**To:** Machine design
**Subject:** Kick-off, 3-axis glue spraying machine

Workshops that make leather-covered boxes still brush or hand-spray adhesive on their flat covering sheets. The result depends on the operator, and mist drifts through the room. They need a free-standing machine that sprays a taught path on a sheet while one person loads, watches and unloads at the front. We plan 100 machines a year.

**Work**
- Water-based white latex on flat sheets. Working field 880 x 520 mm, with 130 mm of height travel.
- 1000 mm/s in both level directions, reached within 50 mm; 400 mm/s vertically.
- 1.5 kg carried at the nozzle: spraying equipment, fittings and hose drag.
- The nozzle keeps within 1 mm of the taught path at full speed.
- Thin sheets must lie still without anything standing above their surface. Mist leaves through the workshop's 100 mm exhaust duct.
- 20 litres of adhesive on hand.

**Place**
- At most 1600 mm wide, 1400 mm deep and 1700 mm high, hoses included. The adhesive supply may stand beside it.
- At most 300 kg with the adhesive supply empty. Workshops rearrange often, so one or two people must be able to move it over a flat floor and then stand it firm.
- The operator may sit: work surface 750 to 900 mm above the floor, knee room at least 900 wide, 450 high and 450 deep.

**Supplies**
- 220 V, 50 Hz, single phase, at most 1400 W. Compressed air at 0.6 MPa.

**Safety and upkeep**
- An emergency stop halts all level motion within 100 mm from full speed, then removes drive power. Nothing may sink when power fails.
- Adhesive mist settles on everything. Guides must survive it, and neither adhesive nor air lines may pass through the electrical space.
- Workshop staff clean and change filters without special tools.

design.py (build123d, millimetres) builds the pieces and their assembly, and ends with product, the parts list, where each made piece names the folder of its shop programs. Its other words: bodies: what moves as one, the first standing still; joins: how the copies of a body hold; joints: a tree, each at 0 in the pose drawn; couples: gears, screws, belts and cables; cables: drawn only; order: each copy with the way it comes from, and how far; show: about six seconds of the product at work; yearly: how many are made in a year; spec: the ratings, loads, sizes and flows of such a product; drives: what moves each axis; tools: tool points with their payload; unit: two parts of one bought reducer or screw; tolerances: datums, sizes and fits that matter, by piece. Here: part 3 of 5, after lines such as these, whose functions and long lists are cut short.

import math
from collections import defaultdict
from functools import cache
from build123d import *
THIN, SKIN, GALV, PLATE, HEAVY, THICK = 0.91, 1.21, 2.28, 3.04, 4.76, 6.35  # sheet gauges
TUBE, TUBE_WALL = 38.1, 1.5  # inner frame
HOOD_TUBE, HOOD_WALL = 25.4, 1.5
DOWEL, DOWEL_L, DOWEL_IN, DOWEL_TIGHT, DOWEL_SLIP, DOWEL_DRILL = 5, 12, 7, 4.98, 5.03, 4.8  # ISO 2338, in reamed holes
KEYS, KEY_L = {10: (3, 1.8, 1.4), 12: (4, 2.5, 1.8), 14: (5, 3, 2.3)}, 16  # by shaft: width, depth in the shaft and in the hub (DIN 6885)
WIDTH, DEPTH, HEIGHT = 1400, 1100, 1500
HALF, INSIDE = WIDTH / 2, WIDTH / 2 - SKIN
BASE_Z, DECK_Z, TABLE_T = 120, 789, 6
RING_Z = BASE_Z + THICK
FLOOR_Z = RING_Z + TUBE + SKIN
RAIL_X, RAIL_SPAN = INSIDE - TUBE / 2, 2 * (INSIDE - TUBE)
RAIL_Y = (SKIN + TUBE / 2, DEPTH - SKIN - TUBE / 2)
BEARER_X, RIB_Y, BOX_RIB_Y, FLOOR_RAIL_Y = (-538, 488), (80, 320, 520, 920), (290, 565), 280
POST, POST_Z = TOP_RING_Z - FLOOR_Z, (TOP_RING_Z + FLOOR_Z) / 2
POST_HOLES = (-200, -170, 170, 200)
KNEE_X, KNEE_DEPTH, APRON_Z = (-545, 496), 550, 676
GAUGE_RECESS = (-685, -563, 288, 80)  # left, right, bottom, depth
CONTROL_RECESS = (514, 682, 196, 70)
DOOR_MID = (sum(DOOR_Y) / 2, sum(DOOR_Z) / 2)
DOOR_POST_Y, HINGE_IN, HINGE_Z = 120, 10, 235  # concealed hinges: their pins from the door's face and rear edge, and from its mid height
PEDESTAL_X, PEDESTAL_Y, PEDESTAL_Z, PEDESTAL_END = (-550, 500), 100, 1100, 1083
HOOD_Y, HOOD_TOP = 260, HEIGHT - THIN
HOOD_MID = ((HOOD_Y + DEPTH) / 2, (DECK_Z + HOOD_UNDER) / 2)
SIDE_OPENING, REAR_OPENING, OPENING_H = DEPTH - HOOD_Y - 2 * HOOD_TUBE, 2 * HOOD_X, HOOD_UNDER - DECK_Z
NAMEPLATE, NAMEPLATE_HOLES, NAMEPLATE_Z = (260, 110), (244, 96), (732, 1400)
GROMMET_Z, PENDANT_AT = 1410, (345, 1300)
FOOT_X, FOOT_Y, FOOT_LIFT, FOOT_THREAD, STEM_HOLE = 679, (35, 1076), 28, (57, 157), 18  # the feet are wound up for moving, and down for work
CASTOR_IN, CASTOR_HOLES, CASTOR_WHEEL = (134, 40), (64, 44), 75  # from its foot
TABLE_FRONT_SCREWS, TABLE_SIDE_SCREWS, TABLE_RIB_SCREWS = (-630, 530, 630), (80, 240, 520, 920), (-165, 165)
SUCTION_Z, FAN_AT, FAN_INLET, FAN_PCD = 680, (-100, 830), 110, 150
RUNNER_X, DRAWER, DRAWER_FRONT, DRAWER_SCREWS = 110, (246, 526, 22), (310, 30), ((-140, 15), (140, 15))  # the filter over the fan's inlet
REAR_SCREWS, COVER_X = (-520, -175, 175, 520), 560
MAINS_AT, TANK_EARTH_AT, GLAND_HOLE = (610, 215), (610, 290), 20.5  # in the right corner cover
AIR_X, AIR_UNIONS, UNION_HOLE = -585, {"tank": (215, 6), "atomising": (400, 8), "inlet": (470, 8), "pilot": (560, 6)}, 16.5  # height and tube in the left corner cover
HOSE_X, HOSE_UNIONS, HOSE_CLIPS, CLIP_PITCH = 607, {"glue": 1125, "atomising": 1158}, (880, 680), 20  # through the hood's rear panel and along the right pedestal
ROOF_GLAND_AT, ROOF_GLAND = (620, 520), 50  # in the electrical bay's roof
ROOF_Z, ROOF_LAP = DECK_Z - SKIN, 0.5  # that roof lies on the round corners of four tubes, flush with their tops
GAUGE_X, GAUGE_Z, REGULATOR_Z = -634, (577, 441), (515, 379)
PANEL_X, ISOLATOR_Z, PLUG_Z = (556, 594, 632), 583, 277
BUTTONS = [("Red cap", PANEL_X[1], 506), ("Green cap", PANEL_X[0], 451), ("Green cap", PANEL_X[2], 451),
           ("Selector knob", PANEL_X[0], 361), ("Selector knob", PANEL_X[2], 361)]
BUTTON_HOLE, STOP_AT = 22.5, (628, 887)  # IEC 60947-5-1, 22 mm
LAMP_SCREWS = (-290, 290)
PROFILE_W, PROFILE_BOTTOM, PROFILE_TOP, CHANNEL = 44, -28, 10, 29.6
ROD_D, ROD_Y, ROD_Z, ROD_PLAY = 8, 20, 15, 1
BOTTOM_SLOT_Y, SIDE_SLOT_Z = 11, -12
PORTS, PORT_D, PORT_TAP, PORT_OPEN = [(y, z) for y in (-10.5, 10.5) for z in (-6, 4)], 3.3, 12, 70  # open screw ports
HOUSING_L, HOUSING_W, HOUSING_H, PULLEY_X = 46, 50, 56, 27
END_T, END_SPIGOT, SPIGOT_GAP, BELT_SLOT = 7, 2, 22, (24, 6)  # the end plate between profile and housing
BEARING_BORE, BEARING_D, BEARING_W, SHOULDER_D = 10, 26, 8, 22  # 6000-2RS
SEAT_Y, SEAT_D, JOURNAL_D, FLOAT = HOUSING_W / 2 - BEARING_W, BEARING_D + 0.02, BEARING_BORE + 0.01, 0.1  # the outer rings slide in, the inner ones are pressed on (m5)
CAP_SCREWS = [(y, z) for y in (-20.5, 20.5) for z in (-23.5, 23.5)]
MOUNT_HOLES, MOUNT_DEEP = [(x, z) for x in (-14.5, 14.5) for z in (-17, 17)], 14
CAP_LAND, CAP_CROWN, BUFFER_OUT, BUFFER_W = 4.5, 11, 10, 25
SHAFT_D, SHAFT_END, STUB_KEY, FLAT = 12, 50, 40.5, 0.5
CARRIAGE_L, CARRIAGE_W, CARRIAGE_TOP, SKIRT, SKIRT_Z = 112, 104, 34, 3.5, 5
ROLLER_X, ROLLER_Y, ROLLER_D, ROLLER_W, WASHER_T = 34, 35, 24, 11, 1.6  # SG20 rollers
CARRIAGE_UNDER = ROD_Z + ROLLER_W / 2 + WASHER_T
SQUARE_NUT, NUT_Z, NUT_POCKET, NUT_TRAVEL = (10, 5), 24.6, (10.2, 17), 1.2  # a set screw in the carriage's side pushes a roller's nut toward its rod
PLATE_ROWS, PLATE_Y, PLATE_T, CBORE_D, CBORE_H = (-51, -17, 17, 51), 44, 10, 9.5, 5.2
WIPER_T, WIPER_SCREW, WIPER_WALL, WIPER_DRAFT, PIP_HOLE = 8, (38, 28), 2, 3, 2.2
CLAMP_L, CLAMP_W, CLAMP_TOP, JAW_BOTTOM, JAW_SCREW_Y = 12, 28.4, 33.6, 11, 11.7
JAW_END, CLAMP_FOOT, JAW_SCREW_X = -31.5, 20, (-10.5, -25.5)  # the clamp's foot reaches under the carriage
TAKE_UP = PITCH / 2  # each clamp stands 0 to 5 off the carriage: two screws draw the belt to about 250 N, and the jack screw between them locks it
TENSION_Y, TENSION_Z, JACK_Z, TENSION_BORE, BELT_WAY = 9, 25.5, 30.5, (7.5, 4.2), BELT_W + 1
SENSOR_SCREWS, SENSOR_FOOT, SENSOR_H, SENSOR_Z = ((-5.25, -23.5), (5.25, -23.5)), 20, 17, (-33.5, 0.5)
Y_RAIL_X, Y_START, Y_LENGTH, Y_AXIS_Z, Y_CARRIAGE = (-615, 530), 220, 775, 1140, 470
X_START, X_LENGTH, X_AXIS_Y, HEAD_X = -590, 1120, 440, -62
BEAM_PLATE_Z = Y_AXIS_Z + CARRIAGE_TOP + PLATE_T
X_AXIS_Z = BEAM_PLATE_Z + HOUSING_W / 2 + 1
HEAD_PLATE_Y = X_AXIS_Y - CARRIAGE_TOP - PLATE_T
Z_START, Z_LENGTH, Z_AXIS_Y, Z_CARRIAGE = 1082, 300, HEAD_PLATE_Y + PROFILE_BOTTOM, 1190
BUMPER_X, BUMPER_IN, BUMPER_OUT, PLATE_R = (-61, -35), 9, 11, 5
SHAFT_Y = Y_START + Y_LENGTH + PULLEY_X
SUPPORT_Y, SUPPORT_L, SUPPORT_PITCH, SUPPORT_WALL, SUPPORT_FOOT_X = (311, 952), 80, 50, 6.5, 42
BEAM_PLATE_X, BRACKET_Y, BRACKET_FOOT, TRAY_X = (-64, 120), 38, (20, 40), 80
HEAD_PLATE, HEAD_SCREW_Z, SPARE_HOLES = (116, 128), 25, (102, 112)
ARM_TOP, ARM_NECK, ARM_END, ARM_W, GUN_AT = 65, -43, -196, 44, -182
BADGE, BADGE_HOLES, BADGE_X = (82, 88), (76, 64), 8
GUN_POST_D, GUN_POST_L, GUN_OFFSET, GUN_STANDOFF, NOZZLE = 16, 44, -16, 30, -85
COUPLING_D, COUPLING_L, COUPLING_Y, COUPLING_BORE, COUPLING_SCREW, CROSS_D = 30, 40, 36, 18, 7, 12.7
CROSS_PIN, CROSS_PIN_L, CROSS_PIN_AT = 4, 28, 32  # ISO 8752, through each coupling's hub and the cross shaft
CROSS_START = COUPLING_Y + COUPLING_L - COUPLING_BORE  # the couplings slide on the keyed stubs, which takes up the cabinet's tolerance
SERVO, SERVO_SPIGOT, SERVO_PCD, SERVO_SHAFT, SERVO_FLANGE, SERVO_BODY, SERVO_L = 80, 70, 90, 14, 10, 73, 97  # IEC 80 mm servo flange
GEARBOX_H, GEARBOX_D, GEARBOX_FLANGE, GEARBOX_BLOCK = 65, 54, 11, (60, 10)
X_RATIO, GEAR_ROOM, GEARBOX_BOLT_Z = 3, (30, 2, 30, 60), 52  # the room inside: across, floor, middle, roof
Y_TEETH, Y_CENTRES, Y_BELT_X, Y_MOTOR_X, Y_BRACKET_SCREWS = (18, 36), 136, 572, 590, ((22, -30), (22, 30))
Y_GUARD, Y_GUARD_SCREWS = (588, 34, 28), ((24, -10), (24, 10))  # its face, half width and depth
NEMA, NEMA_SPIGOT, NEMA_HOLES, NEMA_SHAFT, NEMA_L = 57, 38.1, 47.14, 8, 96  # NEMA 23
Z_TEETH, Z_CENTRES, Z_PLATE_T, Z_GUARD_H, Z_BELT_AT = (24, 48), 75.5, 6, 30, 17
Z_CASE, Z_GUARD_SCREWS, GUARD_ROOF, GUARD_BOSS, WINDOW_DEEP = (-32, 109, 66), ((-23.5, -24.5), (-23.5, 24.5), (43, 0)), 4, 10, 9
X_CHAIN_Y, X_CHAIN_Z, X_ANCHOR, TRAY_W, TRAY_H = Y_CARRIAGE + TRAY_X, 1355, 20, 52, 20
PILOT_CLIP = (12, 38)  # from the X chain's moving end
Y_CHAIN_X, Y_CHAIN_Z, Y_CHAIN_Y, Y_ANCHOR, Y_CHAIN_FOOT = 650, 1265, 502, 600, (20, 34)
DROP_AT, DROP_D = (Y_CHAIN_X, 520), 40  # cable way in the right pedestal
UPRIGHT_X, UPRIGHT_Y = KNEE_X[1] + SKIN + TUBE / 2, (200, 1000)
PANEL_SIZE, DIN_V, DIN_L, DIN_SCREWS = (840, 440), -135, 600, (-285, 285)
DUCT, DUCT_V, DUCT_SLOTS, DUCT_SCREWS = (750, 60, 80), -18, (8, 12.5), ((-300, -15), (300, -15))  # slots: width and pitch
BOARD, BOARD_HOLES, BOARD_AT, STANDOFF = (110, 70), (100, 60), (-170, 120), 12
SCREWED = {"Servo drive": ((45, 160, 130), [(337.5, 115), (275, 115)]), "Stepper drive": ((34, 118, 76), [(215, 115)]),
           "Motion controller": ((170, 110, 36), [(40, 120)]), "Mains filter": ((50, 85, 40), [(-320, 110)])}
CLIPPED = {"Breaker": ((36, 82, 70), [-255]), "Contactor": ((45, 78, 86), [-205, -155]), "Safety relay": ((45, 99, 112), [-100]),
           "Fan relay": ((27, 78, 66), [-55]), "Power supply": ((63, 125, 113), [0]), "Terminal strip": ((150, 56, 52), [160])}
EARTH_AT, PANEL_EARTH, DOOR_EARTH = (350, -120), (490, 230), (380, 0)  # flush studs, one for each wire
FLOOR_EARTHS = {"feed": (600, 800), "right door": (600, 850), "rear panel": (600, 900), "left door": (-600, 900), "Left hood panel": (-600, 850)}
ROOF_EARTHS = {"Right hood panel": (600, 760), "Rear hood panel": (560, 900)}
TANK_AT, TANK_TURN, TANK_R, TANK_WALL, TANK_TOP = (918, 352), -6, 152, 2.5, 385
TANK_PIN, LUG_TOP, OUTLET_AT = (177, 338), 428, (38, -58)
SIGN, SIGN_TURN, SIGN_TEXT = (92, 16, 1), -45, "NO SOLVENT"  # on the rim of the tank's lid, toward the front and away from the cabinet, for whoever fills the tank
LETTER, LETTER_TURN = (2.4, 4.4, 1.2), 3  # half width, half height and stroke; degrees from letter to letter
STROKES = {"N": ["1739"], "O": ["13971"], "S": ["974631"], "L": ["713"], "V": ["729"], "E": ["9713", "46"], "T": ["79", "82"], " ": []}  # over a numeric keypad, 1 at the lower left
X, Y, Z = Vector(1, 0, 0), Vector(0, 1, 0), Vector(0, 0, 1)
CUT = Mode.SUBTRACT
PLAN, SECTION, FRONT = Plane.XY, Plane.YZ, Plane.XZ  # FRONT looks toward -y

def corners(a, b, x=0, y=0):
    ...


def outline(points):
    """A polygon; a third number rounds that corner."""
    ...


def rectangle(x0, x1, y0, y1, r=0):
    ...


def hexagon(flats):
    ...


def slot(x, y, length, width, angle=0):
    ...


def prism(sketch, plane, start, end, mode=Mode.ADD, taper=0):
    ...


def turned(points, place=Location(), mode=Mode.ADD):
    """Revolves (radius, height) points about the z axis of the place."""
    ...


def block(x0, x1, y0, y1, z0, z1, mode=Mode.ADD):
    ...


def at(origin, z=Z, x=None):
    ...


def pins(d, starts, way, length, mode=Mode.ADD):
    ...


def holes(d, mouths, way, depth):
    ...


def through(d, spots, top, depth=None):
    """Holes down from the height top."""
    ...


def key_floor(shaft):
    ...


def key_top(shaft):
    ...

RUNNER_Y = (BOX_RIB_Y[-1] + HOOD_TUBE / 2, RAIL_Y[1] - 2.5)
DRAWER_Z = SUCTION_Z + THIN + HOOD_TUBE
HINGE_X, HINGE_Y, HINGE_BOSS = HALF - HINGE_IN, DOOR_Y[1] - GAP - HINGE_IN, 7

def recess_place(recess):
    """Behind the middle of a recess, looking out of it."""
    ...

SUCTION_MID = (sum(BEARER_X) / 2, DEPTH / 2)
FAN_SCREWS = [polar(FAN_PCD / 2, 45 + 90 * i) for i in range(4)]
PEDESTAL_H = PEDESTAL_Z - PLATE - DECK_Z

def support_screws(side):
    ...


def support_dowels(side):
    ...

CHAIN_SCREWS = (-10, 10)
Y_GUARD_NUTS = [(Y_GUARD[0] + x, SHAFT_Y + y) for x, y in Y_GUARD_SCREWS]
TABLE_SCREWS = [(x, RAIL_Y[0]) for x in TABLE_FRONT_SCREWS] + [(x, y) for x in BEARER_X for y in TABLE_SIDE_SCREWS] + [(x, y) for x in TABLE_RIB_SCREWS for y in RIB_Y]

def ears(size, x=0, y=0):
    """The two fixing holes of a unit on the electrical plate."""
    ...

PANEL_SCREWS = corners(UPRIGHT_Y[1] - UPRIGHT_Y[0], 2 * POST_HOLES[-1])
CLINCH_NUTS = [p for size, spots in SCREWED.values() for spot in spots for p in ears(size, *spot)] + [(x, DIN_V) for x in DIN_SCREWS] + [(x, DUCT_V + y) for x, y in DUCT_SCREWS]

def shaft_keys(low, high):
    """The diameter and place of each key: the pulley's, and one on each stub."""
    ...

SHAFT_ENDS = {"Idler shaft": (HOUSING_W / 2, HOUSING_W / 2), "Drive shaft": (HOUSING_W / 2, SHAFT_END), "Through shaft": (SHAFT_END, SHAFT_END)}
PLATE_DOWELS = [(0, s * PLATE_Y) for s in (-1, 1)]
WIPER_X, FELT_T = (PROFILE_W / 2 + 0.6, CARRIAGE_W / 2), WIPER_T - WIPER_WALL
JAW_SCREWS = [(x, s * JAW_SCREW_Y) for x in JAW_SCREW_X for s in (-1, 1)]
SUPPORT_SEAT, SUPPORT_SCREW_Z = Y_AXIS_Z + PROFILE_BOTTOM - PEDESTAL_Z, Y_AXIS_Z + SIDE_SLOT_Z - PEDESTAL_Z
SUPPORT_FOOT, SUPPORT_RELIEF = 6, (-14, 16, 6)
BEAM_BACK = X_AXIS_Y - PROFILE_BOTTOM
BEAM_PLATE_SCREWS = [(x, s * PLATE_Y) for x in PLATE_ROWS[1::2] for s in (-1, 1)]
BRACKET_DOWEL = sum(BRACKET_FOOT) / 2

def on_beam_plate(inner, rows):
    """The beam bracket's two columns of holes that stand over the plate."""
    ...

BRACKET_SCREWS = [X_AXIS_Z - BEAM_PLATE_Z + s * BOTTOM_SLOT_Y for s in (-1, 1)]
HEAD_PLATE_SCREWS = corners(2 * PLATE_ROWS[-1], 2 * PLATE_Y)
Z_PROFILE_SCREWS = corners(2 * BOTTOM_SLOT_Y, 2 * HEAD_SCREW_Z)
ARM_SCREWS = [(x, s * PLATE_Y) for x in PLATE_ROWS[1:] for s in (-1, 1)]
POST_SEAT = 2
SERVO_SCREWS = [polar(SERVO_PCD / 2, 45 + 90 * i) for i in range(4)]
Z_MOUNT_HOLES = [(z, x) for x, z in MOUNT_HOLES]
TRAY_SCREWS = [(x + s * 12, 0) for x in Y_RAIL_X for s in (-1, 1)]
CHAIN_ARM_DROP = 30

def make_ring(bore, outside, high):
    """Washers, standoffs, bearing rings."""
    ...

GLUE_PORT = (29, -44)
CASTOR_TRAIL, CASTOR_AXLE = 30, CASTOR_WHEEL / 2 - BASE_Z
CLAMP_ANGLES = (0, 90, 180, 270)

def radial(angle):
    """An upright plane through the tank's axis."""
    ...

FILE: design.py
@cache
def make_tank():
    r, i, (pin_r, pin_z) = TANK_R, TANK_R - TANK_WALL, TANK_PIN
    with BuildPart() as tank:
        turned([(0, 8), (r, 22, 16), (r, TANK_TOP - 6), (r + 5, TANK_TOP - 6), (r + 5, TANK_TOP), (i, TANK_TOP), (i, 22 + TANK_WALL, 14), (0, 8 + TANK_WALL)])
        for angle in CLAMP_ANGLES:
            plane = radial(angle)
            for s in (-1, 1):
                prism(outline([(r - 1.5, pin_z + 24), (pin_r + 27, pin_z + 24, 13), (pin_r - 2, pin_z - 30, 10), (r - 1.5, pin_z - 30)]), plane, s * 11, s * 15)
                prism(outline([(r - 1.5, 68), (r + 6, 68), (r + 46, 12, 4), (r + 46, 3), (r - 1.5, 3)]), plane, s * 18, s * 22)
            prism(rectangle(r + 12, r + 46, 0, 4), plane, -22, 22)
            pins(12, [plane.from_local_coords((pin_r, pin_z, -19))], plane.z_dir, 38)
        for angle in (-45, 135):  # handles
            plane = radial(angle)
            with BuildLine() as path:
                FilletPolyline(*[plane.from_local_coords(p) for p in ((r - 5, 268, -52), (r - 5, 296, -52), (r + 36, 300, -52), (r + 36, 300, 52), (r - 5, 296, 52), (r - 5, 268, 52))], radius=10)
            with BuildSketch(Plane(path.line @ 0, z_dir=path.line % 0)):
                Circle(4.5)
            sweep(path=path.line)
    return tank.part


LID_SEAT, LID_CROWN, AIR_INLET_AT = TANK_TOP + 4, 432, (62, 30)
LID_PORTS, PORT_Z = ((24, OUTLET_AT), (18, AIR_INLET_AT)), (412, 429)  # threaded sockets


@cache
def make_tank_gasket():
    return make_ring(2 * (TANK_R - TANK_WALL), 2 * (TANK_R + 5), 5)  # the lid squeezes it to 4


@cache
def make_tank_lid():
    r = TANK_R
    with BuildPart() as lid:
        turned([(0, LID_CROWN), (70, LID_CROWN - 4, 300), (118, LID_CROWN - 19), (124, LID_CROWN - 25), (r + 10, LID_SEAT + 11, 6), (r + 10, TANK_TOP - 10), (r + 5.2, TANK_TOP - 10),
                (r + 5.2, LID_SEAT), (r - 6, LID_SEAT), (r - 6, LID_SEAT + 9), (122, LID_CROWN - 28), (116, LID_CROWN - 22), (70, LID_CROWN - 7, 300), (0, LID_CROWN - 3)])
        for angle in CLAMP_ANGLES:
            for s in (-1, 1):
                prism(outline([(r - 16, LID_SEAT + 12), (r - 4, LUG_TOP), (r + 41, LUG_TOP), (r + 43, LUG_TOP + 4), (r + 47, LUG_TOP + 4), (r + 47, LID_SEAT + 7, 5), (r, LID_SEAT + 7)]), radial(angle), s * 9, s * 14)
        for d, spot in LID_PORTS:
            pins(d + 8, [(*spot, PORT_Z[0])], Z, PORT_Z[1] - PORT_Z[0])
            through(d, [spot], LID_CROWN, LID_CROWN - PORT_Z[0])
    return lid.part


@cache
def make_tank_sign():
    """Curved to the lid's rim, with engraved letters."""
    (wide, high, t), (w, h, stroke), r = SIGN, LETTER, TANK_R + 10
    low, top = TANK_TOP - high / 2, TANK_TOP + high / 2
    with BuildPart() as sign:
        prism(rectangle(-wide / 2, wide / 2, low, top, 2), radial(SIGN_TURN + 90), r - 10, r + 3)
        turned([(0, low - 1), (r, low - 1), (r, top + 1), (0, top + 1)], mode=CUT)
        turned([(r + t, low - 1), (r + 20, low - 1), (r + 20, top + 1), (r + t, top + 1)], mode=CUT)
        for i, letter in enumerate(SIGN_TEXT):
            plane = radial(SIGN_TURN + 90 + LETTER_TURN * (i - (len(SIGN_TEXT) - 1) / 2))
            for line in STROKES[letter]:
                spots = [(w * ((int(k) - 1) % 3 - 1), TANK_TOP + h * ((int(k) - 1) // 3 - 1)) for k in line]
                for a, b in zip(spots, spots[1:]):
                    run = Vector(b) - Vector(a)
                    prism(slot((a[0] + b[0]) / 2, (a[1] + b[1]) / 2, run.length + stroke - 0.4, stroke, math.degrees(math.atan2(run.Y, run.X))), plane, r + t / 2, r + t + 1, CUT)
    return sign.part


@cache
def make_swing_bolt():
    """About its pin, which lies along y; the wing nut is on it."""
    seat = LUG_TOP - TANK_PIN[1]
    with BuildPart() as bolt:
        pins(27, [(0, -10.9, 0)], Y, 21.8)
        turned([(0, 8), (6.5, 8), (6.5, seat), (17, seat), (17, seat + 3), (13.5, seat + 4), (11, seat + 28), (0, seat + 28)])
        for s in (-1, 1):
            prism(outline([(s * 6, seat + 8), (s * 15, seat + 8), (s * 25, seat + 34, 10), (s * 23, seat + 54, 7), (s * 7, seat + 50, 7)]), FRONT, -3, 3)
        holes(12.1, [(0, -11, 0)], Y, 22)
    return bolt.part


TEE_Z, TEE_REACH = 456, 44


@cache
def make_tank_outlet():
    """Dip tube, with a tee and two ball valves."""
    with BuildPart() as outlet:
        turned([(5, 40), (7, 40), (7, 412), (12, 412), (12, 472), (0, 472), (0, 462), (5, 462)])
        pins(13, [(-TEE_REACH, 0, TEE_Z)], X, 2 * TEE_REACH)
        for s in (-1, 1):
            prism(Pos(0, TEE_Z) * hexagon(16), SECTION, s * 14, s * 36)
            pins(9, [(s * 24, 0, TEE_Z)], Z, 16)
            pins(6, [(s * 24, 0, TEE_Z + 16)], Z, 6)
            pins(8, [(s * TEE_REACH, 0, TEE_Z)], s * X, 5)
        holes(5, [(-TEE_REACH - 5, 0, TEE_Z)], X, 2 * TEE_REACH + 10)
    return outlet.part


@cache
def make_valve_handle():
    with BuildPart() as handle:
        pins(12, [(0, 0, 0)], Z, 7)
        prism(slot(0, 9, 30, 6, 90), PLAN, 7, 12)
        through(6, [(0, 0)], 6)
    return handle.part


@cache
def make_tank_inlet():
    """Air inlet with its relief valve."""
    with BuildPart() as inlet:
        turned([(0, -8), (9, -8), (9, 31), (6, 31), (6, 55), (8.5, 55), (8.5, 61), (6, 61), (6, 93), (8, 93), (8, 109), (4.5, 111), (4.5, 119), (6, 119), (6, 125), (0, 125)])
        pins(11, [(0, 0, 23)], -X, 38)
        pins(13, [(-34, 0, 15)], Z, 50)
    return inlet.part


@cache
def make_slide_valve():
    with BuildPart() as sleeve:
        turned([(6, 61), (12.5, 61), (12.5, 67), (11, 69), (11, 85), (12.5, 87), (12.5, 93), (6, 93)])
    return sleeve.part


# ---------------------------------------------------------------- where each copy goes, in the order of assembly
PLACES, BODIES, JOINS = defaultdict(list), defaultdict(list), []
WORLD = Location()


def point(frame, p=(0, 0, 0)):
    return [round(v, 3) + 0.0 for v in (frame * Pos(*p)).position]


def way(frame, v):
    return [round(a - b, 3) + 0.0 for a, b in zip(point(frame, tuple(v)), point(frame))]


def fit(piece, *places, body="frame"):
    """Notes copies of a piece on a body, and gives their names."""
    names = [f"{piece}-{len(PLACES[piece]) + i + 1}" for i in range(len(places))]
    PLACES[piece] += places
    BODIES[body] += names
    return names


def put(copies, source, travel, frame=WORLD):
    return {"put": copies, "from": way(frame, source), "travel": travel}


def group(name, steps, source, travel, frame=WORLD):
    return [{"group": name, "steps": steps}, put(["@" + name], source, travel, frame)]


def screw_in(piece, frame, spots, out, body="frame", travel=45, then=None):
    """Screws or nuts at spots of a frame; out is the side that they come from, and then the rest of their way."""
    copies = fit(piece, *[frame * at(p, out) for p in spots], body=body)
    return {"put": copies, "path": [way(frame, out * travel), *then]} if then else put(copies, out, travel, frame)


def lifted(spots, z):
    return [(x, y, z) for x, y in spots]


def join(kind, these, those):
    JOINS.extend([a, b, kind] for a in these for b in those)


def join_each(kind, these, those):
    JOINS.extend([a, b, kind] for a, b in zip(these, those))


def earth_stud(sheet, place):
    """Pressed in from the sheet's far face, and masked when the sheet is coated."""
    join("press", stud := fit("Earth stud", place), [sheet])
    return put(stud, -Z, 15, place)


def earth_lug(place, thick=SKIN):
    """Each stud takes one wire."""
    return [screw_in("Earth lug", place, [(0, 0, thick)], Z, travel=20), screw_in("Lock nut M4", place, [(0, 0, thick + 1)], Z, travel=20)]


SIDES = (-1, 1)
CONTROLS, GAUGES = recess_place(CONTROL_RECESS), recess_place(GAUGE_RECESS)
FEET = [(s * FOOT_X, y) for y in FOOT_Y for s in SIDES]
HOOD_PANELS = {"Left hood panel": (at((-HALF, *HOOD_MID), X, Y), SIDE_OPENING), "Right hood panel": (at((HALF, *HOOD_MID), -X, -Y), SIDE_OPENING),
               "Rear hood panel": (at((0, DEPTH, HOOD_MID[1]), -Y), REAR_OPENING)}
REAR = at((0, DEPTH, 0), -Y)
DOORS = [at((s * HALF, *DOOR_MID), -s * X, Y) for s in SIDES]
HINGES = [[at((s * HINGE_X, HINGE_Y, DOOR_MID[1] + k * HINGE_Z), s * Z, s * X) for k in SIDES] for s in SIDES]
STUDS = {**{wire: Pos(*spot, FLOOR_Z - SKIN) for wire, spot in FLOOR_EARTHS.items()}, **{wire: Pos(*spot, ROOF_Z) for wire, spot in ROOF_EARTHS.items()},
         "tank": at((TANK_EARTH_AT[0], DEPTH - SKIN, TANK_EARTH_AT[1]), Y)}
DRAWER_AT = Pos(FAN_AT[0], RAIL_Y[1], DRAWER_Z)
LEFT_REAR_POST = at((-RAIL_X, RAIL_Y[1] - TUBE / 2, POST_Z), -Y)


def base_frame():
    """MIG welded in a jig."""
    low, high = RING_Z + TUBE / 2, DECK_Z - TUBE / 2
    sills = fit("Sill rail", *[at((s * RAIL_X, DEPTH / 2, low), Z, Y) for s in SIDES])
    cross = fit("Toe rail", at((0, RAIL_Y[0], low))) + fit("Rear rail", at((0, RAIL_Y[1], low), Y)) + fit("Toe rail", at((0, FLOOR_RAIL_Y, low)))
    plates = fit("Corner plate", *[at((x, y, z), up, -X if x > 0 else X) for (x, y), z, up in zip(FEET, (BASE_Z, RING_Z, RING_Z, BASE_Z), (Z, -Z, -Z, Z))])
    nuts = fit("Weld nut", *[at((x, y, BASE_Z), -Z) for x, y in FEET])
    floor = fit("Floor pan", Pos(0, 0, FLOOR_Z - SKIN))
    posts = fit("Base post", *[at((s * RAIL_X, y, POST_Z), face, Z) for s in SIDES for y, face in ((DOOR_POST_Y, s * X), (RAIL_Y[1], -Y))])
    uprights = fit("Base post", *[at((UPRIGHT_X, y, POST_Z), X, Z) for y in UPRIGHT_Y])
    decks = fit("Deck rail", *[at((s * RAIL_X, DEPTH / 2, high), Z, Y) for s in SIDES])
    top_cross = fit("Apron rail", at((0, RAIL_Y[0], high))) + fit("Rear rail", at((0, RAIL_Y[1], high), Y))
    bearers = fit("Bearer", *[at((x, DEPTH / 2, high), Z, Y) for x in BEARER_X])
    ribs = fit("Table rib", *[at((SUCTION_MID[0], y, DECK_Z - HOOD_TUBE / 2)) for y in RIB_Y])
    box = fit("Suction box", Pos(*SUCTION_MID, SUCTION_Z))
    box_ribs = fit("Box rib", *[at((SUCTION_MID[0], y, SUCTION_Z + THIN + HOOD_TUBE / 2)) for y in BOX_RIB_Y])
    runners = fit("Filter runner", *[at((FAN_AT[0] + s * RUNNER_X, sum(RUNNER_Y) / 2, DRAWER_Z - HOOD_TUBE / 2), Z, Y) for s in SIDES])
    lugs = [fit("Hinge lug", *pair) for pair in HINGES]
    for these, those in ((cross, sills), (floor, sills + cross), (box_ribs + runners, box), (runners, box_ribs[1:]), (plates[:2], cross[:1]), (plates[2:], cross[1:2]),
                         (lugs[0], posts[1:2]), (lugs[1], posts[3:]),
                         (posts + uprights, floor), (posts[:2], decks[:1]), (posts[2:], decks[1:]), (top_cross, decks),
                         (bearers, top_cross), (ribs, bearers), (box, bearers), (uprights, bearers[1:])):
        join("weld", these, those)
    join_each("weld", plates, sills * 2)
    join_each("weld", nuts, plates)
    return [put(sills, Z, 50), put(cross, Z, 50), put(plates, -Z, 20), put(nuts, -Z, 20),
            *group("floor", [put(floor, Z, 20), *[earth_stud(floor[0], STUDS[wire]) for wire in FLOOR_EARTHS]], Z, 20), put(posts + uprights, Z, 20), put(lugs[0] + lugs[1], -Y, 20), put(decks, Z, 50),
            put(top_cross, Z, 50), put(bearers, Z, 50), put(ribs, Z, 50), *group("suction box", [put(box, Z, 20), put(box_ribs, Z, 60), put(runners, Z, 80)], -Y, DEPTH)]


def base_skins():
    """TIG stitch welds, ground flush."""
    liner, roof = fit("Knee liner", Pos(0, 0, FLOOR_Z)), fit("Knee roof", Pos(0, 0, APRON_Z))
    front, recesses = fit("Front skin", WORLD), fit("Gauge recess", GAUGES) + fit("Control recess", CONTROLS)
    bands = [fit("Side band", at((s * HALF, DOOR_MID[0], BASE_Z), -s * X, -s * Y), at((s * HALF, DOOR_MID[0], DECK_Z), -s * X, s * Y)) for s in SIDES]
    covers, bay = fit("Left corner cover", WORLD) + fit("Right corner cover", WORLD), fit("Bay roof", Pos(0, 0, ROOF_Z))
    join("weld", liner, ["Floor pan-1", *roof, *front])
    join("weld", front, [*recesses, "Toe rail-1", "Apron rail-1"])
    for i in (0, 1):
        join_each("weld", bands[i], [f"Sill rail-{i + 1}", f"Deck rail-{i + 1}"])
    join_each("weld", covers, ["Base post-2", "Base post-4"])
    join("weld", covers, ["Rear rail-1", "Rear rail-2"])
    join("weld", bay, ["Apron rail-1", "Bearer-2", "Deck rail-2", "Rear rail-2"])
    return [*group("knee recess", [put(liner, Z, 20), put(roof, Z, 20)], -Y, KNEE_DEPTH + 20), *group("front", [put(front, Z, 20), put(recesses, Y, 100)], -Y, 100),
            put(bands[0], -X, 30), put(bands[1], X, 30), put(covers[:1], Y, 80), *group("right corner cover", [put(covers[1:], Y, 20), earth_stud(covers[1], STUDS["tank"])], Y, 80),
            *group("bay roof", [put(bay, Z, 20), *[earth_stud(bay[0], STUDS[wire]) for wire in ROOF_EARTHS]], Z, 20)]

def upper_cabinet():
    h, top = HOOD_TUBE / 2, HOOD_TOP - HOOD_TUBE / 2
    walls = fit("Left pedestal wall", Pos(0, 0, DECK_Z)) + fit("Right pedestal wall", Pos(0, 0, DECK_Z))
    posts = fit("Hood post", *[at((s * (HALF - h), y, HOOD_MID[1]), Y, Z) for s in SIDES for y in (HOOD_Y + h, DEPTH - h)])
    cheeks = fit("Pedestal cheek", *[at((x, 0, DECK_Z), X, Y) for x in (-HALF, INSIDE)])
    tops = fit("Left pedestal top", Pos(0, 0, PEDESTAL_Z)) + fit("Right pedestal top", Pos(0, 0, PEDESTAL_Z))
    rear = fit("Rear wall", WORLD)
    sides = fit("Hood side rail", *[at((s * (HALF - h), HOOD_MID[0], top), Z, s * Y) for s in SIDES])
    longs = fit("Hood long rail", at((0, HOOD_Y + h, top)), at((0, DEPTH - h, top), Z, -X))
    rib, roof = fit("Roof rib", at((0, HOOD_MID[0], top))), fit("Roof", Pos(0, 0, HOOD_TOP))
    steps = [put(walls, Z, 20), put(posts, Z, 20), put(cheeks, Z, PEDESTAL_H + 10), put(tops, Z, 450), put(rear, Z, 320), put(sides, Z, 30), put(longs, Z, 30), put(rib, Z, 30)]
    for (panel, opening), ends in zip(HOOD_PANELS.values(), (posts[:2], posts[:1:-1], posts[1::2])):
        gussets = fit("Gusset", *[panel * at((i * opening / 2, j * OPENING_H / 2, SKIN + HEAVY / 2), i * j * Z, -i * X) for i in SIDES for j in SIDES])
        join_each("weld", gussets, [ends[0], ends[0], ends[1], ends[1]])
        steps.append(put(gussets, -Z, 20, panel))
    join_each("weld", walls, ["Bearer-1", "Bearer-2"])
    join("weld", walls[1:], ["Bay roof-1"])
    join_each("weld", posts, ["Deck rail-1"] * 2 + ["Deck rail-2"] * 2)
    join_each("weld", cheeks * 2 + tops * 3, walls + posts[::2] + walls + posts[::2] + posts[1::2])
    join_each("weld", posts, sides[:1] * 2 + sides[1:] * 2)
    for these, those in ((rear, walls), (longs + rib, sides), (roof, longs)):
        join("weld", these, those)
    return steps + [put(roof, Z, 20)]


def rivet_in(host, frame, spots):
    step = screw_in("Rivet nut M5", frame, spots, Z)
    join("crimp", step["put"], [host])
    return step


def rivet_nuts():
    """Set once the cabinet is coated."""
    steps = [rivet_in("Left pedestal top-1", WORLD, lifted(support_screws(0), PEDESTAL_Z)), rivet_in("Right pedestal top-1", WORLD, lifted(support_screws(1) + Y_GUARD_NUTS, PEDESTAL_Z))]
    for tube_name, spots in (("Apron rail-1", TABLE_FRONT_SCREWS), *[(f"Bearer-{i}", [y - DEPTH / 2 for y in TABLE_SIDE_SCREWS]) for i in (1, 2)],
                             *[(f"Table rib-{i + 1}", [x - SUCTION_MID[0] for x in TABLE_RIB_SCREWS]) for i in range(len(RIB_Y))],
                             ("Rear rail-1", REAR_SCREWS), ("Rear rail-2", REAR_SCREWS), ("Base post-2", POST_HOLES), ("Base post-5", POST_HOLES[::3]), ("Base post-6", POST_HOLES[::3])):
        piece, n = tube_name.split("-")
        steps.append(rivet_in(tube_name, PLACES[piece][int(n) - 1], [(x, 0, (HOOD_TUBE if piece == "Table rib" else TUBE) / 2) for x in spots]))
    steps.append(rivet_in("Suction box-1", DRAWER_AT * at((0, 0, 0), Y), [(x, -z, 0) for x, z in DRAWER_SCREWS]))
    return steps


def running_gear():
    steps = []
    for (x, y), swivel in zip(FEET, (195, 262, 90, 90)):
        seat = Pos(x - math.copysign(CASTOR_IN[0], x), y + math.copysign(CASTOR_IN[1], DEPTH / 2 - y), BASE_Z)
        fork = seat * Rot(0, 0, swivel if y < DEPTH / 2 else -swivel)
        wheel, foot = fork * at((CASTOR_TRAIL, 0, CASTOR_AXLE), Y), Pos(x, y, FOOT_LIFT)
        steps += [put(fit("Castor plate", seat) + fit("Castor fork", fork) + fit("Castor hub", wheel) + fit("Castor tyre", wheel), -Z, 20),
                  *[screw_in("Button screw M6x10", seat, [(a, b, -3)], -Z, travel=11, then=[[2.4 * a, 2.4 * b, 0], [0, 0, -120]]) for a, b in corners(*CASTOR_HOLES)],
                  *group(f"foot {len(PLACES['Foot']) + 1}", [put(fit("Foot", foot) + fit("Foot pad", foot), Z, 20), put(fit("Nut M16", at((x, y, BASE_Z - 13), -Z)), Z, 100)], -Z, 90)]
    return steps


def panel_part(front, nut, place, travel=50, then=None):
    """A part that goes in from the front of a panel, with its nut behind."""
    return [put(front, Z, 60, place), screw_in(nut, place, [(0, 0, -SKIN)], -Z, travel=travel, then=then)]


def on_recess(recess, x, z):
    return at((x, recess[3], z), -Y)


ELECTRICS = at((UPRIGHT_X + TUBE / 2, sum(UPRIGHT_Y) / 2, POST_Z), X, Y)
STOP = at((STOP_AT[0], PEDESTAL_Y, STOP_AT[1]), -Y)
LAMP = at((0, HOOD_Y + HOOD_TUBE, HOOD_TOP - HOOD_TUBE / 2 + 2), Y)
MAINS_GLAND, BAY_GLAND = at((MAINS_AT[0], DEPTH, MAINS_AT[1]), Y), Pos(*ROOF_GLAND_AT, DECK_Z)
BASE_UNIONS = {name: at((AIR_X, DEPTH, z), Y) for name, (z, _) in AIR_UNIONS.items()}
HOOD_UNIONS = {name: at((HOSE_X, DEPTH, z), Y) for name, z in HOSE_UNIONS.items()}
AIR_FILTER, AIR_VALVE = (LEFT_REAR_POST * Pos(0, s * sum(POST_HOLES[-2:]) / 2, 0) for s in (1, -1))


def cabinet_fittings():
    fan, table = Pos(*FAN_AT, SUCTION_Z), Pos(0, 0, DECK_Z)
    steps = [*[step for place in STUDS.values() for step in earth_lug(place)],
             put(fit("Suction fan", fan), Y, 450), screw_in("Button screw M5x8, thread lock", fan, lifted(FAN_SCREWS, THIN), Z, travel=250, then=[[0, -DEPTH, 0]]),
             put(fit("Table", table), -Y, DEPTH), put(fit("Table ear", table), Z, 20), screw_in("Sunk screw M5x16", table, lifted(TABLE_SCREWS, TABLE_T), Z),
             {"put": fit("Lamp", LAMP), "path": [[0, 30, 0], [0, 0, -100], [0, -400, 0]]},
             screw_in("Tapping screw", LAMP, [(x, 0, 2.5) for x in LAMP_SCREWS], Z, then=[[0, 0, -100], [0, -400, 0]])]
    for (cap, x, z), turn in zip(BUTTONS, (0, 0, 0, 135, 45)):
        place, body = on_recess(CONTROL_RECESS, x, z), {"Red cap": "Red button", "Green cap": "Green button", "Selector knob": "Selector"}[cap]
        steps += panel_part(fit(body, place) + fit(cap, place * Rot(0, 0, turn)), "Panel nut M22", place)
    steps += panel_part(fit("Emergency stop", STOP) + fit("Stop mushroom", STOP), "Panel nut M22", STOP)
    place = on_recess(CONTROL_RECESS, PANEL_X[1], ISOLATOR_Z)
    steps += panel_part(fit("Isolator plate", place) + fit("Isolator knob", place), "Isolator switch", place, 75, [[200, 0, 0]])
    for x in PANEL_X[::2]:
        place = on_recess(CONTROL_RECESS, x, PLUG_Z)
        steps += panel_part(fit("Socket", place), "Panel nut M16", place)
    steps += panel_part(fit("Mains gland", MAINS_GLAND), "Panel nut M20", MAINS_GLAND) + panel_part(fit("Bay gland", BAY_GLAND), "Panel nut M50", BAY_GLAND, 150, [[200, 0, 0]])
    for name, place in BASE_UNIONS.items():
        steps += panel_part(fit(f"Union {AIR_UNIONS[name][1]}", place), "Panel nut M16", place, 80, [[-200, 0, 0]])
    for name, gauge_z, knob_z in zip(("Atomising regulator", "Tank regulator"), GAUGE_Z, REGULATOR_Z):
        gauge, knob = on_recess(GAUGE_RECESS, GAUGE_X, gauge_z), on_recess(GAUGE_RECESS, GAUGE_X, knob_z)
        steps += [*panel_part(fit("Gauge", gauge) + fit("Gauge dial", gauge), "Panel nut M40", gauge),
                  {"put": fit(name, knob), "path": [[0, 110, 0], [-200, 0, 0]]}, screw_in("Panel nut M30", knob, [(0, 0, 0)], Z, travel=60)]
    for name, place in (("Air filter", AIR_FILTER), ("Atomising valve", AIR_VALVE)):
        steps += [put(fit(name, place), -Y, 80), screw_in("Button screw M5x12", place, [(0, s * (POST_HOLES[-1] - POST_HOLES[-2]) / 2, 3) for s in SIDES], Z)]
    return steps


def electrical_plate():
    face = ELECTRICS * Pos(0, 0, GALV)
    board, rail, earth = ELECTRICS * Pos(*BOARD_AT, STANDOFF), face * Pos(0, DIN_V, 0), ELECTRICS * Pos(*EARTH_AT, 0)
    plate, nuts = fit("Electrical plate", ELECTRICS), fit("Clinch nut M4", *[ELECTRICS * at((*spot, 0), -Z) for spot in CLINCH_NUTS])
    standoffs = fit("Board standoff", *[ELECTRICS * Pos(*spot, 0) for spot in corners(*BOARD_HOLES, *BOARD_AT)])
    join("press", nuts + standoffs, plate)
    steps = [put(plate, X, 20), put(nuts + standoffs, -X, 20), earth_stud(plate[0], earth),
             put(din := fit("DIN rail", rail), X, 20), screw_in("Button screw M4x8", rail, [(x, 0, 1) for x in DIN_SCREWS], Z)]
    for name, (size, xs) in CLIPPED.items():
        steps.append(put(units := fit(name, *[rail * Pos(x, 0, 0) for x in xs]), X, 150))
        join("snap", units, din)
    trunk = face * Pos(0, DUCT_V, 0)
    steps += [put(fit("Wiring duct", trunk), X, 150), screw_in("Button screw M4x8", trunk, lifted(DUCT_SCREWS, 2), Z, travel=150), put(fit("Duct lid", trunk), X, 80)]
    for name, (size, spots) in SCREWED.items():
        steps += [put(fit(name, *[face * Pos(*spot, 0) for spot in spots]), X, 150), screw_in("Button screw M4x8", face, [(*p, 2.5) for spot in spots for p in ears(size, *spot)], Z, travel=150)]
    steps += [put(fit("Output board", board), X, 150), screw_in("Button screw M3x8, thread lock", board, lifted(corners(*BOARD_HOLES), 1.6), Z), *earth_lug(earth, GALV)]
    return [*group("electrics", steps, X, 200), screw_in("Button screw M5x12", face, lifted(PANEL_SCREWS, 0), Z)]


KEY_NAMES = {d: f"Key for shaft {d}" for d in KEYS}


def dowel(hosts, frame, spots, body):
    """Pressed in from above; the spots are their lower ends."""
    step = screw_in("Dowel", frame, spots, Z, body, 20)
    join("press", step["put"], hosts)
    return step


class Module:
    """One belt axis: profile, rods, carriage, two end housings with their pulleys, and the belt."""

    def __init__(self, name, frame, length, stand, fixed, moving, switch_side):
        self.name, self.axis, self.frame, self.length, self.fixed, self.moving = name, name[-1], frame, length, fixed, moving
        self.switch_side = switch_side  # 0: it has no home switch
        self.carriage = frame * Pos(stand, 0, 0)
        self.top = self.carriage * Pos(0, 0, CARRIAGE_TOP)
        self.drive, self.idler = frame * Pos(length, 0, 0), frame * Rot(0, 0, 180)
        self.pulleys, self.plates, self.units = [], [], {}

    def rail(self, slot_nuts):
        """slot_nuts: (x, slot), where slot -1 and 1 are the sides, and 0 is both bottom slots."""
        places = []
        for x, side in slot_nuts:
            places += [at((x, side * PROFILE_W / 2, SIDE_SLOT_Z), side * Y)] if side else [at((x, s * BOTTOM_SLOT_Y, PROFILE_BOTTOM), -Z) for s in SIDES]
        bar = fit(f"{self.axis} profile", self.frame, body=self.fixed)
        rods = fit(f"{self.axis} guide rod", *[self.frame * at((ROD_PLAY / 2, s * ROD_Y, ROD_Z), X) for s in SIDES], body=self.fixed)
        join("crimp", rods, bar)  # the profile's lips are rolled down over them from end to end
        return [put(bar, Z, 50, self.frame), put(rods, X, self.length + 20, self.frame),
                *[put(fit("Slot nut", self.frame * p, body=self.fixed), -X, self.length, self.frame) for p in places]]

    def wiper(self, end, side):
        c, body, hand = self.carriage, self.moving, end * side
        cap = c * at((end * (CARRIAGE_L / 2 + SKIN * (end > 0 and side == self.switch_side)), 0, 0), end * X, end * Y)
        felt = cap if hand > 0 else cap * Pos(0, 0, FELT_T) * Rot(0, 180, 0)
        bench = [put(fit("Right wiper cap" if hand > 0 else "Left wiper cap", cap, body=body), Z, 20, cap), put(fit("Wiper felt", felt, body=body), -Z, 20, cap)]
        return [*group(f"wiper {len(PLACES['Wiper felt'])}", bench, Z, 20, cap), screw_in("Button screw M3x12, thread lock", cap, [(hand * WIPER_SCREW[0], WIPER_SCREW[1], FELT_T)], Z, body)]

    def slider(self):
        c, body, wheels = self.carriage, self.moving, corners(2 * ROLLER_X, 2 * ROLLER_Y)
        steps = [put(block := fit("Carriage", c, body=body), Z, 50, c), dowel(block, c, lifted(PLATE_DOWELS, CARRIAGE_TOP - DOWEL_IN), body),
                 screw_in("Square nut M6", c, [(s * ROLLER_X, -ROLLER_Y, NUT_Z) for s in SIDES], Z, body, 20),
                 screw_in("Washer M6", c, lifted(wheels, CARRIAGE_UNDER), -Z, body), screw_in("Roller", c, lifted(wheels, ROD_Z), -Z, body),
                 screw_in("Button screw M6x20, thread lock", c, lifted(wheels, ROD_Z - ROLLER_W / 2), -Z, body),
                 screw_in("Set screw M4x12, thread lock", c, [(s * ROLLER_X, -ROLLER_Y - SQUARE_NUT[0] / 2 - 12, NUT_Z + SQUARE_NUT[1] / 2) for s in SIDES], -Y, body)]
        if self.switch_side:
            steps.append(put(fit("Home flag", c * Pos(CARRIAGE_L / 2, self.switch_side * WIPER_SCREW[0], 0), body=body), X, 50, c))
        for s in SIDES:
            clamp = c * Rot(0, 0, 90 - 90 * s) * Pos(CARRIAGE_L / 2 + TAKE_UP + CLAMP_L / 2, 0, 0)
            bench = [put(fit("Belt clamp", clamp, body=body), Z, 30, c), put(jaw := fit("Belt jaw", clamp, body=body), -Z, 30, c),
                     screw_in("Button screw M3x8, thread lock", clamp, lifted(JAW_SCREWS, CLAMP_FOOT), Z, body)]
            steps += [*self.wiper(s, -1), *self.wiper(s, 1), *group(f"{self.name} belt clamp {1 + (s > 0)}", bench, X, 50, clamp),
                      screw_in("Cap screw M4x20", clamp, [(CLAMP_L / 2 - TENSION_BORE[1], k * TENSION_Y, TENSION_Z) for k in SIDES], X, body),
                      screw_in("Set screw M4x12, thread lock", clamp, [(12 - CLAMP_L / 2 - TAKE_UP, 0, JACK_Z)], X, body)]
        self.jaw = jaw[0]
        return group(f"{self.name} carriage", steps, -X, self.length + 80, c)

    def end(self, h, shaft, side, turning):
        axle, name = h * at((PULLEY_X, 0, 0), side * Y), f"{self.name} {shaft.lower()}"
        journal = fit(shaft, axle, body=turning)
        keys = [put(fit(KEY_NAMES[d], axle * at((key_floor(d), 0, z), X, Z), body=turning), X, 20, axle) for d, z in shaft_keys(*SHAFT_ENDS[shaft])]
        bench = [put(housing := fit("End housing", h, body=self.fixed), X, 30, h), put(pulley := fit("Pulley", axle, body=turning), X, 50, h),
                 *group(name, [put(journal, Z, 20, axle), keys[0]], Z, 90, axle), screw_in("Set screw M5x5, thread lock", axle, [(key_top(SHAFT_D) + 5, 0, 0)], X, turning)]
        for s in SIDES:
            seat = axle * at((0, 0, s * SEAT_Y), s * Z)
            inner, outer = fit("Bearing inner ring", seat, body=turning), fit("Bearing outer ring", seat, body=self.fixed)
            join("press", inner, journal)
            join("glue", outer, housing)  # retaining compound: it sets with no load on the balls, and lets go when warmed
            bench.append(put(inner + outer, s * Z, 45, axle))
        self.pulleys += pulley
        self.plates += (plate := fit("End plate", h, body=self.fixed))
        return [put(plate, X, 30, h), screw_in("Sunk screw M4x16", h, [(END_T, y, z) for y, z in PORTS], X, self.fixed), *group(f"{name} housing", bench + keys[1:], X, 30, h)]

    def close(self, shaft, side, turning):
        steps = [*self.slider(), *self.end(self.drive, shaft, side, turning), *self.end(self.idler, "Idler shaft", 1, f"{self.name} idler")]
        self.belt, = fit(f"{self.axis} belt", self.frame * at((-PULLEY_X, 0, 0), Y), body=self.fixed)
        steps.append({"put": [self.belt], "in_place": "threaded"})
        for h, plate in zip((self.drive, self.idler), self.plates):
            cap = h * at((HOUSING_L, 0, 0), X, Y)
            steps += [put(fit("End cap", cap, body=self.fixed), X, 20, h), screw_in("Cap screw M4x50", cap, lifted(CAP_SCREWS, CAP_LAND), Z, self.fixed, 65),
                      put(buffer := fit("Buffer", h * at((0, 0, HOUSING_H / 2), -Y), body=self.fixed), Z, 30, h)]
            join("glue", buffer, [plate])
        return steps

    def beside(self, piece, x, side):
        """A home switch or valve on a bracket in a side slot."""
        bracket = self.frame * at((x, side * (PROFILE_W + HEAVY) / 2, 0), side * Y, -side * X)
        unit = self.units[piece] = bracket * Pos(0, 0, HEAVY / 2)
        return [put(fit("Sensor bracket", bracket, body=self.fixed), Z, 40, bracket), screw_in("Button screw M5x10, thread lock", unit, [(-SENSOR_FOOT, SIDE_SLOT_Z, 0)], Z, self.fixed),
                put(fit(piece, unit, body=self.fixed), Z, 40, unit), screw_in("Button screw M3x20", unit, lifted(SENSOR_SCREWS, SENSOR_H), Z, self.fixed)]


LEFT_Y, RIGHT_Y = (Module(name, at((x, Y_START, Y_AXIS_Z), Z, Y), Y_LENGTH, Y_CARRIAGE - Y_START, "frame", "beam", i) for i, (name, x) in enumerate(zip(("left Y", "right Y"), Y_RAIL_X)))
BEAM = Module("X", at((X_START, X_AXIS_Y, X_AXIS_Z), -Y), X_LENGTH, HEAD_X - X_START, "beam", "head", 1)
COLUMN = Module("Z", at((HEAD_X, Z_AXIS_Y, Z_START), -Y, Z), Z_LENGTH, Z_CARRIAGE - Z_START, "head", "slide", -1)
Y_HOME, X_HOME, Z_HOME, Z_VALVE = 727, 1037, 272, 210  # along their profiles; the flags trip the switches 25, 13 and 5 before the strokes end
Y_MOTOR = at((Y_MOTOR_X, SHAFT_Y, Y_AXIS_Z - Y_CENTRES), X, Z)
X_GEARBOX = Pos(X_START + X_LENGTH + PULLEY_X, X_AXIS_Y, X_AXIS_Z + HOUSING_W / 2)
X_MOTOR = X_GEARBOX * Pos(0, 0, GEARBOX_H)
Z_CASE_AT = at((HEAD_X + HOUSING_W / 2, Z_AXIS_Y, Z_START + Z_LENGTH + PULLEY_X), X, Y)
Z_MOTOR = Z_CASE_AT * at((Z_CENTRES, 0, 0), -Z)
GUN = Pos(HEAD_X, Z_AXIS_Y - CARRIAGE_TOP - PLATE_T - GUN_STANDOFF, Z_CARRIAGE + GUN_AT)


def servo(place, fixed, turning):
    return fit("Servo motor", place, body=fixed) + fit("Servo encoder", place, body=fixed) + fit("Servo rotor", place, body=turning)


def tube_clip(piece, place, body):
    return [put(fit(piece, place, body=body), Z, 30), screw_in("Button screw M4x12", place, [(0, 0, 1.5)], Z, body, 30), screw_in("Lock nut M4", place, [(0, 0, -PLATE)], -Z, body)]


def pulley_on(piece, place, source, body, screw, seat):
    """seat: the radius of the key, flat or shaft that its set screw bears on. The screw is as long as it is thick."""
    return [put(fit(piece, place, body=body), source, 40), screw_in(f"Set screw M{screw}x{screw}, thread lock", place, [(seat + screw, 0, 0)], X, body, 60)]


def beam_seat(module, inner):
    """The plate on a Y carriage, with its bumper and the dowels for the beam's bracket."""
    top, plate = module.top, fit("Left beam plate" if inner < 0 else "Right beam plate", module.top, body="beam")
    edge = top * Pos(sum(BUMPER_X) / 2, inner * CARRIAGE_W / 2, PLATE_T / 2) * Rot(0, 0, 90 - 90 * inner)
    join("glue", pad := fit("Bumper", edge, body="beam"), plate)
    bench = [put(plate, Z, 20), dowel(plate, top, lifted(on_beam_plate(inner, [BRACKET_DOWEL]), PLATE_T - DOWEL_L / 2), "beam"), put(pad, Y, 20, edge)]
    return [*group(f"{module.name} beam plate", bench, Z, 30), screw_in("Cap screw M5x12, thread lock", top, lifted(BEAM_PLATE_SCREWS, PLATE_T - CBORE_H), Z, "beam")]


def y_axis():
    steps, ends = [], (-SUPPORT_PITCH / 2, SUPPORT_PITCH / 2)
    couplings = fit("Shaft coupling", *[at((x - s * COUPLING_Y, SHAFT_Y, Y_AXIS_Z), -s * X, Y) for s, x in zip(SIDES, Y_RAIL_X)], body="cross shaft")
    bar = fit("Cross shaft", at((Y_RAIL_X[0] + CROSS_START, SHAFT_Y, Y_AXIS_Z), Y), body="cross shaft")
    cross = [put(bar, Z, 20)]
    for s, hub, place in zip(SIDES, couplings, PLACES["Shaft coupling"]):
        cross += [put([hub], s * X, 30), pin := screw_in("Spring pin", place, [(-CROSS_PIN_L / 2, 0, CROSS_PIN_AT)], X, "cross shaft", 40)]
        join("press", pin["put"], [hub, *bar])
    for side, (module, shaft) in enumerate(((LEFT_Y, "Drive shaft"), (RIGHT_Y, "Through shaft"))):
        nuts, supports = [(y + e - Y_START, -1) for y in SUPPORT_Y for e in ends] + [(Y_HOME + SENSOR_FOOT, 1)] * side, []
        bench = [*module.rail(sorted(nuts, reverse=True)), *module.close(shaft, -1, "cross shaft")]
        for y in SUPPORT_Y:
            support = at((Y_RAIL_X[side], y, PEDESTAL_Z), Z, -Y)
            supports += fit("Rail support", support)
            bench += [put(supports[-1:], -Z, 50), screw_in("Cap screw M5x12, thread lock", support, [(e, PROFILE_W / 2 + SUPPORT_WALL, SUPPORT_SCREW_Z) for e in ends], Y)]
        if side:
            bench += module.beside("Home switch", Y_HOME, 1) + pulley_on("Y wheel", at((Y_BELT_X, SHAFT_Y, Y_AXIS_Z), X, Y), X, "cross shaft", 5, key_top(BEARING_BORE))
        bench += beam_seat(module, SIDES[side])
        foot, seat = PEDESTAL_Z + SUPPORT_FOOT, ("Left pedestal top-1", "Right pedestal top-1")[side]
        steps += [{"group": module.name, "steps": bench}, {"put": ["@" + module.name], "path": [[25 * side + 20 * (1 - side), 0, 0], [0, -DEPTH, 0]]},
                  screw_in("Washer M5", WORLD, lifted(support_screws(side), foot), Z, travel=150, then=[[0, -DEPTH, 0]]),
                  screw_in("Cap screw M5x20, thread lock", WORLD, lifted(support_screws(side), foot + 1), Z, travel=150, then=[[0, -DEPTH, 0]]),
                  *[dowel([support, seat], WORLD, [(*spot, foot - DOWEL_L)], "frame") for support, spot in zip(supports, support_dowels(side))]]
        if not side:
            steps += [{"group": "cross shaft", "steps": cross}, {"put": ["@cross shaft"], "path": [[25, 0, 0], [0, 150, 0]]}]
    steps += [screw_in("Set screw M5x5, thread lock", place, [(key_top(BEARING_BORE) + 5, 0, COUPLING_SCREW)], X, "cross shaft", 60) for place in PLACES["Shaft coupling"]]
    hanger, guard = Pos(Y_MOTOR_X, SHAFT_Y, PEDESTAL_Z - PLATE), Pos(Y_GUARD[0], SHAFT_Y, PEDESTAL_Z)
    bench = [put(fit("Y motor bracket", hanger), Z, 20),
             put(servo(Y_MOTOR, "frame", "Y rotor"), X, 60), screw_in("Cap screw M5x25", Y_MOTOR, lifted(SERVO_SCREWS, SERVO_FLANGE), Z, travel=110),
             screw_in("Nut M5", Y_MOTOR, lifted(SERVO_SCREWS, -HEAVY), -Z), *pulley_on("Y pinion", Y_MOTOR * Pos(0, 0, Y_BELT_X - Y_MOTOR_X) * Rot(0, 0, 180), -X, "Y rotor", 4, SERVO_SHAFT / 2)]
    join("snap", grommet := fit("Grommet", Pos(*DROP_AT, PEDESTAL_Z)), ["Right pedestal top-1"])
    steps += [put(grommet, Z, 120), *[step for y in HOSE_CLIPS for step in tube_clip("Hose clip", Pos(HOSE_X, y, PEDESTAL_Z), "frame")]]
    return steps + [{"group": "Y motor", "steps": bench}, {"put": ["@Y motor"], "path": [[0, 0, -40], [0, -60, 0], [200, 0, 0]]},
                    screw_in("Cap screw M5x12, thread lock", hanger, lifted(Y_BRACKET_SCREWS, PLATE), Z),
                    {"put": fit("Y motor belt", at((Y_BELT_X, SHAFT_Y, Y_AXIS_Z), X, -Z)), "in_place": "threaded"},  # endless: with the motor slid up it goes over the wheel, then onto the plain pinion from its end
                    put(fit("Y belt guard", guard), Z, 100), screw_in("Button screw M5x12", guard, lifted(Y_GUARD_SCREWS, SKIN), Z)]


def x_axis():
    """Gives the steps, and the places of the screws that hold the beam down."""
    columns = [[x - s * i * BRACKET_Y for i in range(3)] for s, x in zip(SIDES, Y_RAIL_X)]  # from each rail's middle inward
    nuts = [(x - X_START, 0) for row in columns for x in row[1:]] + [(X_HOME + SENSOR_FOOT, 1)]
    steps = BEAM.rail(sorted(nuts, reverse=True)) + BEAM.close("Drive shaft", 1, "X pulley") + BEAM.beside("Home switch", X_HOME, 1)
    for row in columns:
        steps += [put(fit("Beam bracket", Pos(row[1], BEAM_BACK, BEAM_PLATE_Z), body="beam"), Y, 30),
                  screw_in("Cap screw M5x12, thread lock", WORLD, [(x, BEAM_BACK + THICK, BEAM_PLATE_Z + z) for x in row[1:] for z in BRACKET_SCREWS], Y, "beam")]
    gearbox = fit("Gearbox case", X_GEARBOX, body="beam") + fit("Gearbox input", X_GEARBOX, body="X rotor") + fit("Gearbox output", X_GEARBOX, body="X pulley")
    steps += [put(gearbox, Z, 40), screw_in("Cap screw M4x60", X_GEARBOX, lifted(MOUNT_HOLES, GEARBOX_BOLT_Z), Z, "beam", 90),
              put(servo(X_MOTOR, "beam", "X rotor"), Z, 50), screw_in("Cap screw M5x25", X_MOTOR, lifted(SERVO_SCREWS, SERVO_FLANGE), Z, "beam", 110)]
    return steps, [(x, BEAM_BACK + y, BEAM_PLATE_Z + THICK) for row in columns for x in row[:2] for y in BRACKET_FOOT]


def z_axis():
    plate, case, arm, arm_top = BEAM.top, Z_CASE_AT, COLUMN.top, Pos(HEAD_X, HEAD_PLATE_Y, X_CHAIN_Z)
    back = [(X_CHAIN_Z - CHAIN_ARM_DROP - Z_START, 0)] + [(X_AXIS_Z + s * HEAD_SCREW_Z - Z_START, 0) for s in (1, -1)]
    bench = COLUMN.rail([(Z_HOME - SENSOR_FOOT, -1), (Z_VALVE - SENSOR_FOOT, -1), *back])
    bench += [put(fit("Head plate", plate, body="head"), Y, 30), screw_in("Cap screw M5x10, thread lock", plate, lifted(Z_PROFILE_SCREWS, CBORE_H), -Z, "head")]
    steps = [*group("Z rail", bench, -Y, 60), screw_in("Cap screw M5x12, thread lock", plate, lifted(HEAD_PLATE_SCREWS, PLATE_T - CBORE_H), Z, "head"),
             *COLUMN.close("Drive shaft", -1, "Z pulley"), *COLUMN.beside("Home switch", Z_HOME, -1), *COLUMN.beside("Needle valve", Z_VALVE, -1),
             put(fit("X chain arm", arm_top, body="head"), Y, 30), screw_in("Button screw M5x8, thread lock", arm_top, [(s * BOTTOM_SLOT_Y, PLATE, -CHAIN_ARM_DROP) for s in SIDES], Y, "head"),
             put(fit("Z motor plate", case, body="head"), X, 40), screw_in("Sunk screw M4x16", case, lifted(Z_MOUNT_HOLES, Z_PLATE_T), Z, "head"),
             put(fit("Stepper motor", Z_MOTOR, body="head") + fit("Stepper rotor", Z_MOTOR, body="Z rotor"), -X, 60),
             screw_in("Button screw M4x12", case, lifted(corners(NEMA_HOLES, NEMA_HOLES, Z_CENTRES), Z_PLATE_T), Z, "head"),
             *pulley_on("Z wheel", case * at((0, 0, Z_BELT_AT), Z, Y), X, "Z pulley", 5, key_top(BEARING_BORE)), *pulley_on("Z pinion", Z_MOTOR * Pos(0, 0, -Z_BELT_AT), X, "Z rotor", 4, NEMA_SHAFT / 2 - FLAT),
             {"put": fit("Z motor belt", case * Pos(0, 0, Z_BELT_AT), body="head"), "in_place": "threaded"},  # endless: with the motor slid in it goes over the wheel, then onto the plain pinion from its end
             put(fit("Z belt guard", case * Pos(0, 0, Z_PLATE_T), body="head"), X, 50), screw_in("Button screw M4x35", case, lifted(Z_GUARD_SCREWS, Z_PLATE_T + Z_GUARD_H), Z, "head", 60)]
    gun_side = [put(fit("Gun arm", arm, body="slide"), -Y, 20), put(fit("Gun post", arm * Pos(GUN_AT, 0, PLATE_T - POST_SEAT), body="slide"), -Y, 20),
                screw_in("Sunk screw M6x20, thread lock", arm, [(GUN_AT, 0, 0)], -Z, "slide")]
    return steps + [*group("gun arm", gun_side, -Y, 30), screw_in("Cap screw M5x12, thread lock", arm, lifted(ARM_SCREWS, PLATE_T - CBORE_H), Z, "slide"),
                    put(fit("Slide cover", arm * Pos(BADGE_X, 0, PLATE_T), body="slide"), -Y, 20), screw_in("Button screw M3x8, thread lock", arm, lifted(corners(*BADGE_HOLES, BADGE_X), PLATE_T + SKIN), Z, "slide"),
                    put(fit("Spray gun", GUN, body="slide") + fit("Glue elbow", GUN * Pos(GLUE_PORT[0], 0, GLUE_PORT[1]), body="slide"), -Y, 50),
                    screw_in("Cap screw M6x20", GUN, [(GUN_POST_D / 2 - 0.03 + 20, 0, 0)], X, "slide")]


TRAY = Pos(0, X_CHAIN_Y, BEAM_PLATE_Z)
X_CHAIN = (Pos(HEAD_X, X_CHAIN_Y, X_CHAIN_Z), TRAY * Pos(X_ANCHOR, 0, SKIN))  # moving end, fixed end
Y_CHAIN = tuple(at((Y_CHAIN_X, y, z), Z, -Y) for y, z in ((Y_CHAIN_Y, Y_CHAIN_Z), (Y_ANCHOR, PEDESTAL_Z)))
TOP_LINKS, END_LINKS = 6, 1
PILOT_CLIP_AT = X_CHAIN[0] * Pos(*PILOT_CLIP, 0)

def gantry():
    bench, foot_screws = x_axis()
    bracket = Pos(Y_RAIL_X[1], Y_CHAIN_Y, BEAM_PLATE_Z)
    steps = [{"group": "gantry", "steps": bench + z_axis() + tube_clip("Pilot tube clip", PILOT_CLIP_AT, "head")}, {"put": ["@gantry"], "path": [[0, 0, DOWEL_IN], [0, -600, 0]]},
             screw_in("Cap screw M5x12, thread lock", WORLD, foot_screws, Z, "beam"),
             put(fit("Chain tray", TRAY, body="beam"), Y, 600), screw_in("Button screw M5x8, thread lock", TRAY, lifted(TRAY_SCREWS, SKIN), Z, "beam"),
             put(fit("Y chain bracket", bracket, body="beam"), X, 200), screw_in("Button screw M5x8, thread lock", bracket, [(Y_CHAIN_FOOT[0], s * 8, PLATE) for s in SIDES], Z, "beam")]
    for piece, place, body, seat in (("X chain run", X_CHAIN[0], "head", PLATE), ("Chain end", X_CHAIN[1], "beam", SKIN), ("Chain end", Y_CHAIN[0], "beam", PLATE), ("Chain end", Y_CHAIN[1], "frame", PLATE)):
        steps += [put(fit(piece, place, body=body), Z, 30), screw_in("Button screw M4x12", place, [(0, y, 3) for y in CHAIN_SCREWS], Z, body, 30),
                  screw_in("Lock nut M4", place, [(0, y, -seat) for y in CHAIN_SCREWS], -Z, body)]
    return steps


PENDANT = at((HALF, *PENDANT_AT), X, Y)
PLUG = on_recess(CONTROL_RECESS, PANEL_X[0], PLUG_Z)
TUBE_GUIDE = at((0, DEPTH - SKIN, GROMMET_Z), -Y)


def nameplate(place):
    return [put(fit("Nameplate", place), Z, 20, place), screw_in("Tapping screw", place, lifted(corners(*NAMEPLATE_HOLES), SKIN), Z)]
